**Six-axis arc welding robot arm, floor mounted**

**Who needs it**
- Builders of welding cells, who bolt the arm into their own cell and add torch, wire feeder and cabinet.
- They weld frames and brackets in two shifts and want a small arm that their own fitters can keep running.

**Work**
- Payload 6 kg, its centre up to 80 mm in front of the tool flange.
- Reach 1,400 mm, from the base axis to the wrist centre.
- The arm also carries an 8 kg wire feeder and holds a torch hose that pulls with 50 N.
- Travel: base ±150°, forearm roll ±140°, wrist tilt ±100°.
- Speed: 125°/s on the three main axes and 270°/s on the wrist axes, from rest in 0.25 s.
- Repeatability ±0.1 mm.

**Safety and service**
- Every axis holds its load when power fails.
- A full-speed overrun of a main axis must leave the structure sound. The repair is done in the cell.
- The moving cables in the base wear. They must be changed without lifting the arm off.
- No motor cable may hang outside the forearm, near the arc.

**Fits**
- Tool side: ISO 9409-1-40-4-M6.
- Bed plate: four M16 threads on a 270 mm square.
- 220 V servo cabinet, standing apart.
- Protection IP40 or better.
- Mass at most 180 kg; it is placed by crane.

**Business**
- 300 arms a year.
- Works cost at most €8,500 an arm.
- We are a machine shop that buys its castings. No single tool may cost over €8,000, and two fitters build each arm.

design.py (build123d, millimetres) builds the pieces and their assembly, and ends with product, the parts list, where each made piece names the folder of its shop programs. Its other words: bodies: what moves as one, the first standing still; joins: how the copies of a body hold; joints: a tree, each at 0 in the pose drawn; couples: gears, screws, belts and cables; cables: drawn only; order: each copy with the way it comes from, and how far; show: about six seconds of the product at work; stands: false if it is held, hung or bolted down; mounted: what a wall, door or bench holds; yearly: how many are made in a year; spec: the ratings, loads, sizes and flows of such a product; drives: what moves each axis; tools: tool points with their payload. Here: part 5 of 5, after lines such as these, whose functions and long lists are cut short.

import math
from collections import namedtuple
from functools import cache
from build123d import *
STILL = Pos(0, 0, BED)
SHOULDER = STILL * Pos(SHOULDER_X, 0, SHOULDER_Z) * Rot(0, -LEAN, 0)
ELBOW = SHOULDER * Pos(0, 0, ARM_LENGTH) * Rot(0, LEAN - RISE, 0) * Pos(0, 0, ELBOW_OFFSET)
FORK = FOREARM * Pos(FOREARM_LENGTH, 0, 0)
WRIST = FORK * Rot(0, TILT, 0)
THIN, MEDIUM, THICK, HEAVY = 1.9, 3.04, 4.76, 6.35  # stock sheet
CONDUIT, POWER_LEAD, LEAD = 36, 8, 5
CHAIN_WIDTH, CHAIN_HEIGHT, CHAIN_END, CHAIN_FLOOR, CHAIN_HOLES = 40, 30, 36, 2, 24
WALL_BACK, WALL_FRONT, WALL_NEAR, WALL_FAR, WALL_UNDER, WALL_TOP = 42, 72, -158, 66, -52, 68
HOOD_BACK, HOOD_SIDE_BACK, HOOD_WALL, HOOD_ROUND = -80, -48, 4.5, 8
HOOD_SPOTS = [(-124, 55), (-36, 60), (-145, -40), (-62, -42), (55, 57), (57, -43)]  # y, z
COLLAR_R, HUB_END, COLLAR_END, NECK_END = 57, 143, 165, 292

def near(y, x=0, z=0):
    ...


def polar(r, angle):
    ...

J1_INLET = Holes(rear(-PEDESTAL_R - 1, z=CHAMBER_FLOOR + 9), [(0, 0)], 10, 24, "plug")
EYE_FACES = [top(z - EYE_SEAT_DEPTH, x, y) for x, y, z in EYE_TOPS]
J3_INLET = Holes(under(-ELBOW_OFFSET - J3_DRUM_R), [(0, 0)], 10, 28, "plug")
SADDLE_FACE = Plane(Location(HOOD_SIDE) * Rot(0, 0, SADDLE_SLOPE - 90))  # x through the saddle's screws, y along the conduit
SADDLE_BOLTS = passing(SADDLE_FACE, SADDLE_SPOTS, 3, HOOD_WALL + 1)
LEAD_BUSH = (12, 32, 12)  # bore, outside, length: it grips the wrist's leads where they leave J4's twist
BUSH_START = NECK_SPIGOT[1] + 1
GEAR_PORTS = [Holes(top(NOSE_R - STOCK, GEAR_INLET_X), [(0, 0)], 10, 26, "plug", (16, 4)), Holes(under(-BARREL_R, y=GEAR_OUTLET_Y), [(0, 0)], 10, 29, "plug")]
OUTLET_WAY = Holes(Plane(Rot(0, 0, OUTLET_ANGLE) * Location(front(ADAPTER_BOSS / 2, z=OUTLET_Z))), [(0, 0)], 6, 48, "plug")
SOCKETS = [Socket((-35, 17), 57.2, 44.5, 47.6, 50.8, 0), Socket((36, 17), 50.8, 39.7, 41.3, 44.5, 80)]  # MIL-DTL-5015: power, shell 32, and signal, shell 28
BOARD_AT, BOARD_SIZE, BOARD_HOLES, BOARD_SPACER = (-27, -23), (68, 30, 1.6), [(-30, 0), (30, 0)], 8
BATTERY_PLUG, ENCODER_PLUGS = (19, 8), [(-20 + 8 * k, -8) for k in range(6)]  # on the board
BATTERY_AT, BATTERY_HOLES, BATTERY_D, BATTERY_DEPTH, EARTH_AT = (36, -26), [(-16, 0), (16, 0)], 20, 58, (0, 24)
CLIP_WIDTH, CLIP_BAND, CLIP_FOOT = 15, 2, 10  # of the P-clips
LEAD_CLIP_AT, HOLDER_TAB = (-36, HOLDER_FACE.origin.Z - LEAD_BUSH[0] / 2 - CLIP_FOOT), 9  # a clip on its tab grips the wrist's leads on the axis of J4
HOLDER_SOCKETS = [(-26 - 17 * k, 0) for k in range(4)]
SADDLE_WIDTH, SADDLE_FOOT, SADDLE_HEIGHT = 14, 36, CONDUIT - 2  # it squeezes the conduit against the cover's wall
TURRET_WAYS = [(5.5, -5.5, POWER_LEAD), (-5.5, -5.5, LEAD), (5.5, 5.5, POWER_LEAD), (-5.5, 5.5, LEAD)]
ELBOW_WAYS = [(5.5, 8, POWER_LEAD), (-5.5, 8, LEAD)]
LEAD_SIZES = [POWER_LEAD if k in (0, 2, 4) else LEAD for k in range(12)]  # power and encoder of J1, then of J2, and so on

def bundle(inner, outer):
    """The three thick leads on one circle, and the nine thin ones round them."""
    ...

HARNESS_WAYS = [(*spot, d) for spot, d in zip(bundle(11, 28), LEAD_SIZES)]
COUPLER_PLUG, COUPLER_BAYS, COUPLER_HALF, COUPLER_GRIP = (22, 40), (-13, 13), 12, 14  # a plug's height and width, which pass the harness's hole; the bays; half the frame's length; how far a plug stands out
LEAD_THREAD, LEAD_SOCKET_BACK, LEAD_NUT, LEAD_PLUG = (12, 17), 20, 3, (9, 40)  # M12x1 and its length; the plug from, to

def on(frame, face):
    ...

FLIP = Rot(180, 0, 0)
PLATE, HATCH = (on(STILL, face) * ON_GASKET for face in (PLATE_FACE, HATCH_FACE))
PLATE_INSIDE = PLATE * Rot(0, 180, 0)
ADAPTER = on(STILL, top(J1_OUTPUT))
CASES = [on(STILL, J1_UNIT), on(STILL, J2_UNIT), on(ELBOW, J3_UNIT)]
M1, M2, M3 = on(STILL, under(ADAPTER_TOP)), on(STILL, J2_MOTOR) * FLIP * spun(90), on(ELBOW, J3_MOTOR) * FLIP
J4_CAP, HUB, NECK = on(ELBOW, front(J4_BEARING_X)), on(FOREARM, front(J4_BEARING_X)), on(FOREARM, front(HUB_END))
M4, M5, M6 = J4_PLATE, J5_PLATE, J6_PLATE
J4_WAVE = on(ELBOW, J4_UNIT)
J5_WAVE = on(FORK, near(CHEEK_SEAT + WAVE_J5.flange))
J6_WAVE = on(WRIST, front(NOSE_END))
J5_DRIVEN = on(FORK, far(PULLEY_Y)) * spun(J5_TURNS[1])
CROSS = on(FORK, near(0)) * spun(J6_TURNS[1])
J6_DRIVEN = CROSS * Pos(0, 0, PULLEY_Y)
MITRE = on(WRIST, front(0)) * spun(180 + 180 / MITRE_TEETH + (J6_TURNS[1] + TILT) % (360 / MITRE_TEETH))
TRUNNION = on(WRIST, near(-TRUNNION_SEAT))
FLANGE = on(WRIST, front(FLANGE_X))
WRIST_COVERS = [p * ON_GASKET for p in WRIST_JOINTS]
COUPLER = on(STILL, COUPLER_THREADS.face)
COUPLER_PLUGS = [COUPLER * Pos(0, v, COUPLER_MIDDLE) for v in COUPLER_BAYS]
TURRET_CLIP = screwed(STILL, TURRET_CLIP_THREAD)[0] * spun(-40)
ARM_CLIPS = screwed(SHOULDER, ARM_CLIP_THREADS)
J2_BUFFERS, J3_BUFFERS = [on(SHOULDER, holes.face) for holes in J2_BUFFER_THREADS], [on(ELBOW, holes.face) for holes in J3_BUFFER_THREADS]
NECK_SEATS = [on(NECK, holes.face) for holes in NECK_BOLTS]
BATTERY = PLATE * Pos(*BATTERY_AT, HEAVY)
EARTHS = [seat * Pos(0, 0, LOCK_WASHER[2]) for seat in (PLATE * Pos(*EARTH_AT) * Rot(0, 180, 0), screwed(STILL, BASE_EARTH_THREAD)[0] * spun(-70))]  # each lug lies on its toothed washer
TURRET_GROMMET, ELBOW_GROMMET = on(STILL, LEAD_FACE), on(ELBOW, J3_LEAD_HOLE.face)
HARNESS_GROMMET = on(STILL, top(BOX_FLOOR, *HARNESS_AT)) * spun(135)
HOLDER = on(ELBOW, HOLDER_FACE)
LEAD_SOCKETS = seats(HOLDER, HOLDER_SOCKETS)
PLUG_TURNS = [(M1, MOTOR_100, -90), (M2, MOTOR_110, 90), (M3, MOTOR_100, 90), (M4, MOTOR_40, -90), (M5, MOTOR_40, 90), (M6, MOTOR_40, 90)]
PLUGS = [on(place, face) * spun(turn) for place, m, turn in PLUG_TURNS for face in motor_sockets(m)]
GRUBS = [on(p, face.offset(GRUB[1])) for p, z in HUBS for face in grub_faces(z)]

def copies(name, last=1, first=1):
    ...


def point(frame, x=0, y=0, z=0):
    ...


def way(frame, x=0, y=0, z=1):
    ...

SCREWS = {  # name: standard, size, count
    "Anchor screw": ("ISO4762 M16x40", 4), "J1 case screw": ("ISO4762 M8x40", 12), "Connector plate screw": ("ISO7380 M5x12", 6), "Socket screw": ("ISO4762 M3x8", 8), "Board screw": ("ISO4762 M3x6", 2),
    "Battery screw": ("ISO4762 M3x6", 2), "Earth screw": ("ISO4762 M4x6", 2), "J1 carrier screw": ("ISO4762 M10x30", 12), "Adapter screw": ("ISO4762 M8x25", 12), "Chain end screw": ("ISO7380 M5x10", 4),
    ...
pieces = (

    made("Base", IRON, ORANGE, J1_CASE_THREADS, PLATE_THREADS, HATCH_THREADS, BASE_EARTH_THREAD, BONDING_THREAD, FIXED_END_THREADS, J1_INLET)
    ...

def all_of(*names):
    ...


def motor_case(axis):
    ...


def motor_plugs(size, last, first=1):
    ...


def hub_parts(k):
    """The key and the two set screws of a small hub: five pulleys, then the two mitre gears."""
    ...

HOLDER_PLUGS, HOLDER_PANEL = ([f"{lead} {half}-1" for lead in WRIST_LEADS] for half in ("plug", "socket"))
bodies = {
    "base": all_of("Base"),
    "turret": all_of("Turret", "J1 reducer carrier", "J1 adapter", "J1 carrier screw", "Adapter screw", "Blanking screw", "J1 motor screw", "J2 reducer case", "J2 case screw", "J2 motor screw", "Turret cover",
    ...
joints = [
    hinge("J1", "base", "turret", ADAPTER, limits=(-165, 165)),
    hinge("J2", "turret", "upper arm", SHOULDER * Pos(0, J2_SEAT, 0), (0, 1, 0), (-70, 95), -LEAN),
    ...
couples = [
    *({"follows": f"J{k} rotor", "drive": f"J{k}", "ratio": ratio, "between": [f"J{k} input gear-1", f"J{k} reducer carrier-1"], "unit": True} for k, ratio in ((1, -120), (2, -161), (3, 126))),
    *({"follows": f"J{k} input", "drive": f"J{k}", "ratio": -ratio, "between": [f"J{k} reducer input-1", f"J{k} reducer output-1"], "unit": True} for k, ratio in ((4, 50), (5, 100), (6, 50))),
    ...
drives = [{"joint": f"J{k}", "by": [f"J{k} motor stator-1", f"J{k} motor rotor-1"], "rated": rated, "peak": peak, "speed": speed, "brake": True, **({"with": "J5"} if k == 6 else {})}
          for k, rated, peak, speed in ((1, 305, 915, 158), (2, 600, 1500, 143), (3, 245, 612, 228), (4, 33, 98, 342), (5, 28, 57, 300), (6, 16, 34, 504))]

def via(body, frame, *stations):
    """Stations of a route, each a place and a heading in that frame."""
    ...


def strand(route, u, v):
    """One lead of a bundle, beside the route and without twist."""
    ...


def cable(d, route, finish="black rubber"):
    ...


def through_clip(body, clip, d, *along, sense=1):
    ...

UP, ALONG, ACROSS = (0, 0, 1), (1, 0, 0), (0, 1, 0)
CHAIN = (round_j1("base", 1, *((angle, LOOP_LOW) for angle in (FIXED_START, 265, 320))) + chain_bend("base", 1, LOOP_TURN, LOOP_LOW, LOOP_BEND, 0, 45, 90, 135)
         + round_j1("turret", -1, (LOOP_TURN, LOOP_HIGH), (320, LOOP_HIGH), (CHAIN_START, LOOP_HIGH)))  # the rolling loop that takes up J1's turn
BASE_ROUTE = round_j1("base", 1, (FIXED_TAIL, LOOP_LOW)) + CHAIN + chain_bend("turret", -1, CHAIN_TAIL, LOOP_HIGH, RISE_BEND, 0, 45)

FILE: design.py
LOWER_CONDUIT = (through_clip("turret", TURRET_CLIP, CONDUIT, -12, 30) + via("turret", STILL, ((150, -152, 332), (0.6, -0.15, 0.8)))
                 + via("upper arm", SHOULDER, ((4, -160, -2), (0.25, 0, 1)), ((2, -161, 100), (-0.15, 0, 1))) + through_clip("upper arm", ARM_CLIPS[0], CONDUIT, -12, 15))
SADDLE_LINE = on(ELBOW, SADDLE_FACE) * Pos(0, 0, -HOOD_WALL - CONDUIT / 2 - 2)
UPPER_CONDUIT = (through_clip("upper arm", ARM_CLIPS[1], CONDUIT, -15, 8) + via("upper arm", SHOULDER, ((1, -165, 482), (0.1, -0.3, 1)), ((-14, -184, 538), (-0.7, -0.2, 1)))
                 + via("elbow", ELBOW, ((-55, -163, -109), (-0.3, 0.9, 1))) + via("elbow", SADDLE_LINE, ((0, -62, 0), ACROSS), ((0, 8, (CONDUIT + 4 - SADDLE_HEIGHT) / 2), ACROSS)))
ARM_ROUTE = LOWER_CONDUIT + UPPER_CONDUIT
COIL_R, COIL_PITCH, COIL_START, COIL_QUARTERS = 28, 21, 173, 13  # the slack coil in the forearm's neck: four leads side by side
COIL_ENTRY = [(-53, 3.5, -240, 0, 0), (-32, 7.5, -141, 0.6, 0.7), (-16, 21.5, -72, 0.8, 1.3)]  # from the axis to the coil: x, radius and angle from its start; outward and round for each mm along
TURRET_EXITS = [via("turret", TURRET_GROMMET, ((u, v, -12), UP), ((u, v, 8), UP)) for u, v, _ in TURRET_WAYS]
J3_RUNS = [(((14, -102, 41), (-0.4, 1, 0.2)), ((-43, -36, 47), (-1, 1, -1)), ((-41, 1, 16), (0.3, 0.6, -0.2))), (((-5, -106, 46), (-0.5, 0.8, 0.3)), ((-53, -32, 44), (-0.6, 1, -0.8)), ((-47, 21, 8), (0.5, 1.1, -0.4)))]
ELBOW_EXITS = [via("elbow", ELBOW, *run) + via("elbow", ELBOW_GROMMET, ((u, v, -10), UP), ((u, v, 6), UP)) for run, (u, v, _) in zip(J3_RUNS, ELBOW_WAYS)]
HOOKS = [  # from each of the holder's plugs round to the clip
    (((3, 44, 29), (-1, 0, -1)), ((-18, 17, 9), (0.1, -1.2, -0.7))), (((-17, 45, 20), (-0.9, -0.4, -1.3)), ((-32, 21, -7), (0.3, -1.4, -0.1))),
    (((-26, 42, 21), (-0.6, -0.4, -1.1)), ((-36, 15, -4), (0.4, -1.4, -0.5))), (((-39, 44, 21), (-0.3, -0.1, -1)), ((-32, 19, -12), (1.3, -0.8, 0)))]
BRANCHES = [  # from the bundle to the power plug and the encoder plug of J1 to J4
    TURRET_EXITS[0] + via("turret", STILL, ((-80, 66, 250), (0, -0.1, 1))), TURRET_EXITS[1] + via("turret", STILL, ((-94, 40, 215), (0, 1, 0.7)), ((-76, 68, 285), UP)),
    TURRET_EXITS[2] + via("turret", STILL, ((-100, 66, 188), (0, 1, 0)), ((-40, 112, 205), (1, 0.2, 0.6))), TURRET_EXITS[3] + via("turret", STILL, ((-110, 72, 188), ACROSS), ((-40, 124, 205), (1, 0.3, 0.6))),
    *ELBOW_EXITS, via("elbow", ELBOW, ((28, -110, 7), (-1.5, 0.7, -0.6)), ((-7, -104, -7), (-1.6, -0.2, 0.3))), via("elbow", ELBOW, ((35, -114, 33), (-0.1, 1.2, -1.3)), ((-1, -98, -3), (-2.3, 0.4, -0.6)))]
WRIST_BRANCHES = [  # in the fork, to those of J5 and J6
    via("forearm", FORK, ((-306, -4, -33), (1.7, -1, -0.8))), via("forearm", FORK, ((-301, -20, -39), (0.7, -1.1, -0.2))),
    *(via("forearm", FORK, ((-300, -28, z + 8), (0.6, -1, 0)), ((-252, -59, z), ALONG), ((-196, y - 11, 36), (1, 0.8, -0.1))) for y, z in ((15, 8), (41, 14)))]
SERVICE_LOOP = via("base", STILL, ((-154, 40, 67), (1, 0.3, -0.2)), ((-111, 5, 48), (-0.3, -1, -0.2)))  # slack for taking the connector plate off
BUNDLE = bundle(9.4, 22.4)
COUPLER_SPOTS = [(v, w) for v in (-5, 5) for w in (-12, 0, 12)]  # of the leads in a bay
COUPLER_IN, COUPLER_OUT = [5, 5, 4, 2, 3, 1, 1, 0, 0, 3, 2, 4], [3, 3, 0, 0, 4, 5, 5, 2, 2, 1, 1, 4]  # which of them each lead takes, in the plug and in the socket
RETURNS = [  # the J1 and J2 leads turn back over the socket
    (((49, -106, 216), (0.6, 0.1, 0.6)), ((-1, -108, 269), (-1.2, 0.2, 0))), (((39, -97, 246), (0, 0.2, 1.2)), ((14, -107, 264), (-1.2, -0.3, -0.2))),
    (((56, -97, 222), (0.2, 0.1, 1.1)), ((9, -123, 252), (-1, -0.3, -0.3))), (((37, -105, 244), (-0.5, -0.1, 1)), ((-22, -111, 240), (-2.1, 0.4, -0.3)))]
PLUG_BODIES = ["turret", "turret", "elbow", "elbow", "forearm", "forearm"]


def from_socket(k, u, v):
    return via("base", PLATE * Pos(*SOCKETS[k].at, HEAVY - 20), ((u, v, 0), (0, 0, -1)))


def to_socket(k, u, v):
    return [(body, at, -heading) for body, at, heading in from_socket(k, u, v)]


def to_plug(k):
    size = PLUG_TURNS[k // 2][1].socket
    return via(PLUG_BODIES[k // 2], PLUGS[k], ((0, 1.5 * size, 1.25 * size), (0, -1, 0)))


def at_coupler(k, x, spot):
    return via("turret", COUPLER_PLUGS[k % 2], ((x, *COUPLER_SPOTS[spot]), ALONG))


def base_lead(k):
    """Even k: power and brake. Odd k: encoder."""
    u, v, d = HARNESS_WAYS[k]
    return cable(d, from_socket(k % 2, *polar(9, 30 * k)) + strand(SERVICE_LOOP + BASE_ROUTE, *BUNDLE[k]) + via("turret", HARNESS_GROMMET, ((u, v, -5), UP), ((u, v, 2), UP))
                 + at_coupler(k, -COUPLER_HALF - COUPLER_GRIP, COUPLER_IN[k]))


def motor_lead(k):
    """On from the cable box. Those of J5 and J6 end at the socket holder."""
    route = at_coupler(k, COUPLER_HALF, COUPLER_OUT[k]) + (via("turret", STILL, *RETURNS[k]) if k < 4 else strand(ARM_ROUTE, *BUNDLE[k]))
    if k < 8:
        return cable(LEAD_SIZES[k], route + BRANCHES[k] + to_plug(k))
    x = WALL_BACK + HOLDER_SOCKETS[k - 8][0]
    return cable(LEAD, route + via("elbow", ELBOW, ((x / 2 + 16, -109, 52), (x / 50, 1, 0.4)), ((x, -58, 50), (0, 1, -0.2))) + via("elbow", LEAD_SOCKETS[k - 8], ((0, 0, -LEAD_SOCKET_BACK), UP)))

def round_j4(body, x, r, angle, outward=0, around=0):
    return via(body, ELBOW * Rot(angle, 0, 0), ((x, r, 0), (1, outward, around)))


def wrist_lead(k):
    (_, core, lag, _, _), clip = COIL_ENTRY[0], WALL_BACK + LEAD_CLIP_AT[0]
    start, around = 45 + 90 * k - lag, 2 * math.pi * COIL_R / COIL_PITCH
    end, end_x = start + 90 * COIL_QUARTERS, COIL_START + COIL_PITCH * COIL_QUARTERS / 4
    stations = [*(("elbow", clip + side * CLIP_WIDTH / 2, core, start + lag) for side in (-1, 1)),
                *(("elbow", COIL_START + x, r, start + angle, out, turn) for x, r, angle, out, turn in COIL_ENTRY),
                *(("elbow" if 2 * n < COIL_QUARTERS else "forearm", COIL_START + COIL_PITCH * n / 4, COIL_R, start + 90 * n, 0, around) for n in range(COIL_QUARTERS + 1)),
                *(("forearm", end_x - x, r, end - angle, -out, turn) for x, r, angle, out, turn in COIL_ENTRY[::-1]),
                ("forearm", NECK_END + BUSH_START + LEAD_BUSH[2], core, end - lag)]
    return cable(LEAD, via("elbow", LEAD_SOCKETS[k], ((0, 0, LEAD_PLUG[1]), UP)) + via("elbow", ELBOW, *HOOKS[k]) + [s for station in stations for s in round_j4(*station)]
                 + WRIST_BRANCHES[k] + to_plug(k + 8))


BOARD = PLATE * Pos(*BOARD_AT, -BOARD_SPACER) * FLIP
cables = [
    *(base_lead(k) for k in range(12)), *(motor_lead(k) for k in range(12)), *(wrist_lead(k) for k in range(4)), cable(CONDUIT, ARM_ROUTE, "black plastic"),
    cable(CHAIN_HEIGHT, CHAIN, "black plastic"),
    *(cable(1.5, via("base", BATTERY, ((4 * side, 0, -BATTERY_DEPTH), (0, 0, -1))) + via("base", BOARD, ((BATTERY_PLUG[0] + side, BATTERY_PLUG[1], 50), (0, 0, -1)), ((BATTERY_PLUG[0] + side, BATTERY_PLUG[1], 8), (0, 0, -1))), colour)
      for side, colour in ((-1, "red plastic"), (1, "black plastic"))),
    *(cable(2, via("base", BOARD, ((*spot, 8), UP)) + to_socket(1, *polar(3, 60 * k)), "red plastic") for k, spot in enumerate(ENCODER_PLUGS)),
    cable(3, via("base", EARTHS[0], ((0, -16, 2.2), (0, -1, 0.2))) + to_socket(0, 2, 0), "yellow plastic"),
    cable(3, via("base", EARTHS[1], ((0, -16, 2.2), (0, -1, 0))) + via("base", STILL, ((-140, 10, 32), (-0.6, -1, 0)), ((-172, 6, 50), (-0.3, 1, 0.8))) + to_socket(0, -2, 0), "yellow plastic")]


def put(names, frame=STILL, travel=60, axis=(0, 0, 1)):
    """They come in against the frame's axis."""
    return {"put": names, "from": way(frame, *axis), "travel": travel}


def fit(name, frame, travel=None, first=1, last=None):
    """Screws, from the side of their heads."""
    standard, count = SCREWS[name]
    return put(copies(name, last or count, first), frame, travel or int(standard.split("x")[-1]) + 25)


def one_by_one(name, frames, travel, first=1):
    """Copies that each come in along an axis of their own."""
    return [put([f"{name}-{k}"], frame, travel) for k, frame in enumerate(frames, first)]


def from_the_side(name, frame, spots):
    """Screws that are brought in beside the forearm, then along it."""
    return [{"put": [f"{name}-{k + 1}"], "path": [[40 * v for v in way(frame)], [120 * v for v in way(frame, *spot, 0)]]} for k, spot in enumerate(spots)]


def group(name, first, *more):
    return {"group": name, "steps": [{"put": first}, *more]}


def at_face(frame, holes):
    return on(frame, holes.face)


def motor_unit(axis):
    return motor_case(axis) + all_of(f"{axis} motor rotor")


def reducer_steps(k, case_ring, carrier_ring):
    """A cycloidal unit with its two O-rings and its dowel."""
    return group(f"J{k} reducer", all_of(f"J{k} reducer case", f"J{k} reducer carrier"), put([case_ring], CASES[k - 1] * FLIP, 30), put([carrier_ring], CASES[k - 1], 10), put([f"Dowel-{k}"], CASES[k - 1], 20))


def motor_steps(k, place):
    """Seal, then the motor with its input gear, then its plugs."""
    return [put([f"Input seal-{k}"], place * FLIP, 100),
            group(f"J{k} motor", motor_unit(f"J{k}"), put([f"Key-{k}"], place, 15, (1, 0, 0)), put([f"J{k} input gear-1"], place, 60), put([f"Sealing ring-{k}"], place, 10), fit(f"J{k} gear screw", place)),
            put([f"@J{k} motor"], place * FLIP, 200), fit(f"J{k} motor screw", place * FLIP, 200), put(motor_plugs("Large", k, k), place, 15, (-1, 0, 0))]


def hub_steps(k, wheel, side):
    """Key, wheel and set screws."""
    return [put(hub_parts(k)[:1], GRUBS[2 * k - 2], 5), put([wheel], side, 30), *one_by_one("Set screw", GRUBS[2 * k - 2:2 * k], 15, 2 * k - 1)]


def small_motor_steps(k, place, wheel, hub):
    """Motor, slotted plate and pulley, built aside."""
    n = k - 3
    return group(f"J{k} motor", motor_unit(f"J{k}"), put([f"Motor plate-{n}"], place, 40), fit("Small motor screw", place * FLIP, 110, 4 * n - 3, 4 * n), *hub_steps(hub, wheel, place),
                 put(motor_plugs("Small", n, n), place, 10, (-1, 0, 0)))


def earth_steps(k):
    return [put([f"{name}-{k + 1}"], EARTHS[k], 130 if k else 30) for name in ("Lock washer", "Earth lug", "Earth screw")]


def tension_steps(k, side):
    """The motor plate is slid until its belt is tight, and clamped."""
    return [put(copies("Slot washer", 2 * k, 2 * k - 1), side, 20), fit("Motor plate screw", side, None, 2 * k - 1, 2 * k)]


def rings(name, k=1):
    return [f"{name} inner ring-{k}", f"{name} outer ring-{k}"]


def wave_unit(axis):
    return all_of(*(f"{axis} reducer {part}" for part in ("case", "output", "input")))


ARM_SIDE = on(SHOULDER, near(0))
order = [
    {"put": ["Base-1"]}, put(copies("Anchor washer", 4)), fit("Anchor screw", STILL), put(["Bonding washer-1"]), fit("Bonding screw", STILL), put(["Stop pin-1"]), fit("Stop pin screw", PLATE, 70),
    put(["Grease plug-1"], at_face(STILL, J1_INLET), 150), *earth_steps(1),
    put(["Chain end-1"], travel=130), fit("Chain end screw", STILL, 130, 1, 2),
    reducer_steps(1, "Large case O-ring-1", "Large carrier O-ring-1"), put(["@J1 reducer"], travel=100), put(["Chain shelf-1"]), fit("J1 case screw", STILL, 80),
    group("turret", ["Turret-1"], put(["J1 wiper-1"], FLIP, 10), group("adapter", ["J1 adapter-1"], fit("Blanking screw", at_face(ADAPTER, OUTLET_WAY)), put(["Dowel-4"])),
          put(["@adapter"], FLIP), fit("Adapter screw", FLIP), put(["Chain end-2"], FLIP, 20), fit("Chain end screw", FLIP, 50, 3)),
    put(["@turret"], travel=40), fit("J1 carrier screw", STILL, 160), put(["Mount O-ring-1", "Port O-ring-1"], travel=160), put(["J1 motor mount-1"], travel=160),
    *motor_steps(1, M1), put(["Grease plug-2"], travel=200),
    reducer_steps(2, "Large case O-ring-2", "Large carrier O-ring-2"), put(["@J2 reducer"], CASES[1], 80), fit("J2 case screw", CASES[1], 80),
    put(["Grease plug-3"], M2 * FLIP, 100), *motor_steps(2, M2),
    *one_by_one("Eye bolt", map(Location, EYE_FACES), 30), put(["Turret grommet-1"], TURRET_GROMMET, 15),
    {"put": ["Harness grommet-1"], "path": [[0, 0, 35], [0, -90, 0]]}, put(["Harness socket-1"], COUPLER, 90), fit("Harness socket screw", COUPLER, 90),
    {"put": ["Harness power plug-1", "Harness signal plug-1"], "path": [[-20, 0, 0], [0, -90, 0]]}, put(["Conduit seal-1"], COUPLER),
    put(["Conduit clip-1"], TURRET_CLIP), fit("Clip screw", TURRET_CLIP, 60, 2, 2),
    group("arm", ["Upper arm-1"], *one_by_one("J2 buffer", J2_BUFFERS, 15), *one_by_one("J2 buffer screw", J2_BUFFERS, 35)), put(["@arm"], ARM_SIDE, 50), fit("J2 carrier screw", ARM_SIDE, 100),
    group("elbow", ["Elbow housing-1"], reducer_steps(3, "Small case O-ring-1", "Small carrier O-ring-1"), put(["@J3 reducer"], CASES[2], 80), fit("J3 case screw", CASES[2], 80),
          put(["Grease plug-6"], at_face(ELBOW, J3_INLET), 20), *one_by_one("J3 buffer", J3_BUFFERS, 15), *one_by_one("J3 buffer screw", J3_BUFFERS, 35)),
    put(["@elbow"], ARM_SIDE * FLIP, 30), fit("J3 carrier screw", ARM_SIDE, 100), put(copies("Grease plug", 5, 4), ARM_SIDE, 90), *motor_steps(3, M3),
    put(copies("Conduit clip", 3, 2), ARM_SIDE), fit("Clip screw", ARM_SIDE, 60, 3),
    group("J4 reducer", wave_unit("J4"), put(["J4 pulley-1"], J4_WAVE * FLIP, 20), fit("J4 pulley screw", J4_WAVE * FLIP)), put(["@J4 reducer"], J4_WAVE, 80),
    put(["J4 bearing seat-1"], J4_WAVE, 30), fit("J4 case screw", J4_WAVE), put(["J4 journal-1"], HUB, 20), put(["J4 shim-1"], HUB, 20), put(rings("J4 bearing"), HUB, 20),
    put(["J4 bearing cap-1"], HUB, 30), fit("J4 cap screw", HUB),
    small_motor_steps(4, M4, "J4 motor pulley-1", 5), put(["@J4 motor"], M4 * FLIP, 40), {"put": ["J4 belt-1"], "in_place": "wound"}, *tension_steps(1, M4 * FLIP),
    group("hub", ["J4 hub-1"], put(["Dowel-5"], HUB, 20)), put(["@hub"], HUB, 20), fit("Hub screw", HUB, 50), put(["Guide tube-1"], HUB, 120), fit("Guide tube screw", HUB, 50),
    group("wrist", ["Wrist fork-1"], put(["Dowel-6"], NECK * FLIP, 20), group("tilt body", ["Tilt body-1"], *one_by_one("Grease plug", (at_face(WRIST, port) for port in GEAR_PORTS), 15, 7)),
          put(["@tilt body"], FORK, 120, ALONG), put(wave_unit("J5"), J5_WAVE * FLIP, 50), fit("J5 case screw", J5_WAVE * FLIP), fit("J5 output screw", TRUNNION, 120),
          group("trunnion", ["Trunnion-1"], put(rings("Cheek bearing"), TRUNNION, 30), put(["Trunnion circlip-1"], TRUNNION, 20),
                group("cross shaft", ["Cross shaft-1"], put(rings("Shaft bearing"), CROSS * FLIP, 40)), put(["@cross shaft"], CROSS),
                put(["Shaft seal-1"], CROSS), put(rings("Shaft bearing", 2), CROSS, 40), put(["Bore circlip-1"], CROSS, 30),
                *(put([f"{name}-1"], CROSS * FLIP, 30) for name in ("Gear spacer", "Gear shim")), *hub_steps(6, "Mitre gear-1", CROSS * FLIP)),
          put(["@trunnion"], TRUNNION), fit("Trunnion screw", TRUNNION),
          group("J6 reducer", wave_unit("J6"), put(["Gear shim-2"], MITRE * FLIP, 30), *hub_steps(7, "Mitre gear-2", MITRE * FLIP), put(["Small dowel-1"], J6_WAVE, 15)),
          put(["@J6 reducer"], J6_WAVE, 70), fit("J6 case screw", J6_WAVE), put(["Tool flange-1"], FLANGE, 30), fit("Flange screw", FLANGE),
          small_motor_steps(5, M5, "Wrist pulley-1", 1), put(["@J5 motor"], M5, 130), small_motor_steps(6, M6, "Wrist pulley-3", 3), put(["@J6 motor"], M6, 130),
          *hub_steps(2, "Wrist pulley-2", J5_DRIVEN), *hub_steps(4, "Wrist pulley-4", J6_DRIVEN),
          {"put": ["J5 belt-1", "J6 belt-1"], "in_place": "wound"}, *tension_steps(2, M5), *tension_steps(3, M6),
          put(["Lead bush-1"], NECK * FLIP, 20), put(["Forearm neck-1"], NECK * FLIP, 20), fit("Fork screw", NECK * FLIP, 180)),
    put(["@wrist"], NECK, 30), *one_by_one("Neck screw", NECK_SEATS, 220),
    *(step for k, side in enumerate(WRIST_COVERS) for step in (put([f"Wrist gasket-{k + 1}"], side, 30), put([f"Wrist cover-{k + 1}"], side, 30), fit("Wrist cover screw", side, None, 8 * k + 1, 8 * k + 8))),
    group("socket holder", ["Socket holder-1"], put(HOLDER_PANEL, HOLDER * FLIP, 25), put(copies("Lead socket nut", 4), HOLDER, 20)),
    put(["@socket holder"], J4_WAVE * FLIP, 100), fit("Holder screw", J4_WAVE * FLIP, 100), put(["Lead clip-1"], HOLDER, 20), fit("Clip screw", HOLDER, 30, 1, 1),
    put(HOLDER_PLUGS, HOLDER, 20), put(["Elbow gasket-1"], J4_WAVE * FLIP, 120),
    group("elbow cover", ["Elbow cover-1"], put(["Conduit saddle-1"], ELBOW, 90, ALONG), put(["Mouth plate-1"], at_face(ELBOW, SADDLE_BOLTS), 10),
          fit("Saddle screw", at_face(ELBOW, SADDLE_BOLTS)), put(["Elbow grommet-1"], ELBOW_GROMMET, 15)),
    put(["@elbow cover"], J4_WAVE * FLIP, 120), *from_the_side("Elbow cover screw", J4_WAVE, HOOD_SPOTS),
    put(["Feeder plate-1"], ELBOW, 20), fit("Feeder plate screw", ELBOW), put(["Feeder bracket-1"], ARM_SIDE * FLIP, 20), fit("Bracket screw", ARM_SIDE * FLIP),
    put(["Arm cover-1"], ARM_SIDE, 20), fit("Arm cover screw", ARM_SIDE), put(["Turret gasket-1"], CASES[1], 20), put(["Turret cover-1"], CASES[1], 20), fit("Turret cover screw", CASES[1]),
    group("connector plate", ["Connector plate-1"], put(["Power socket-1", "Signal socket-1"], PLATE, 30), fit("Socket screw", PLATE), put(copies("Board spacer", 2), PLATE_INSIDE, 20), put(["Battery board-1"], PLATE_INSIDE, 30),
          fit("Board screw", PLATE_INSIDE), put(["Battery-1"], PLATE, 70), fit("Battery screw", PLATE), *earth_steps(0)),
    put(["Connector gasket-1"], PLATE, 20), put(["@connector plate"], PLATE, 70), fit("Connector plate screw", PLATE),
    put(["Hatch gasket-1"], HATCH, 20), put(["Base hatch-1"], HATCH, 20), fit("Hatch screw", HATCH),
    put(["Lifting plate-1"], CASES[1], 20)]

joins = [
    *([f"Input seal-{k + 1}", seat, "press"] for k, seat in enumerate(("J1 motor mount-1", "Turret-1", "Elbow housing-1"))), ["Shaft seal-1", "Trunnion-1", "press"],
    ["Cheek bearing inner ring-1", "Trunnion-1", "press"], ["J1 wiper-1", "Turret-1", "glue"], ["Conduit seal-1", "Turret-1", "glue"], ["Lifting plate-1", "Turret cover-1", "glue"],
    *([f"Harness {kind} plug-1", "Harness socket-1", "snap"] for kind in ("power", "signal")),
    *([pin, seat, "press"] for pin, seat in zip(copies("Dowel", 6) + copies("Small dowel"),
                                                all_of("J1 reducer carrier", "J2 reducer carrier", "J3 reducer carrier", "J1 adapter", "J4 hub", "Wrist fork", "J6 reducer output"))),
    *([ring, "Cross shaft-1", "press"] for ring in copies("Shaft bearing inner ring", 2)), ["Lead bush-1", "Wrist fork-1", "press"],
    ["Turret grommet-1", "Turret-1", "snap"], ["Harness grommet-1", "Turret-1", "snap"], ["Elbow grommet-1", "Elbow cover-1", "snap"]]

SEAM = [
    ((-32, 62, 12, 41, -22, -90), 1.3, False), ((-32, 71, 16, 47, -32, -100), 0.5, False), ((-14, 60, 34, 58, -45, -85), 0.9, True), ((7, 59, 36, 66, -56, -65), 0.9, True),
    ((27, 67, 23, 54, -64, -35), 0.9, True), ((34, 57, 15, -34, -15, 270), 0.9, False), ((0, 0, 0, 0, 0, 0), 1.2, False)]

product = {
    "name": "Six-axis arc welding robot", "yearly": 300, "pieces": pieces, "bodies": bodies, "joins": joins, "joints": joints, "couples": couples, "drives": drives, "cables": cables, "order": order,
    "tools": [{"on": "Tool flange-1", "at": point(FLANGE), "payload_kg": 6}],
    "stands": False, "mounted": ["Base-1", *all_of("Anchor screw")],
    "show": [{"move": dict(zip(("J1", "J2", "J3", "J4", "J5", "J6"), angles)), "seconds": seconds, "steady": welding} for angles, seconds, welding in SEAM],
    # Gaskets shut the base, the cable box, the elbow and the fork, grommets grip each lead, and a felt ring closes J1. Only the arm's channel is open, round the unbroken conduit
    "spec": {"grams": 151000, "volts": 220, "ip": 40, "mates": [["Tool flange-1", "PCD 40"], ["Base-1", "holes 270"]]}}
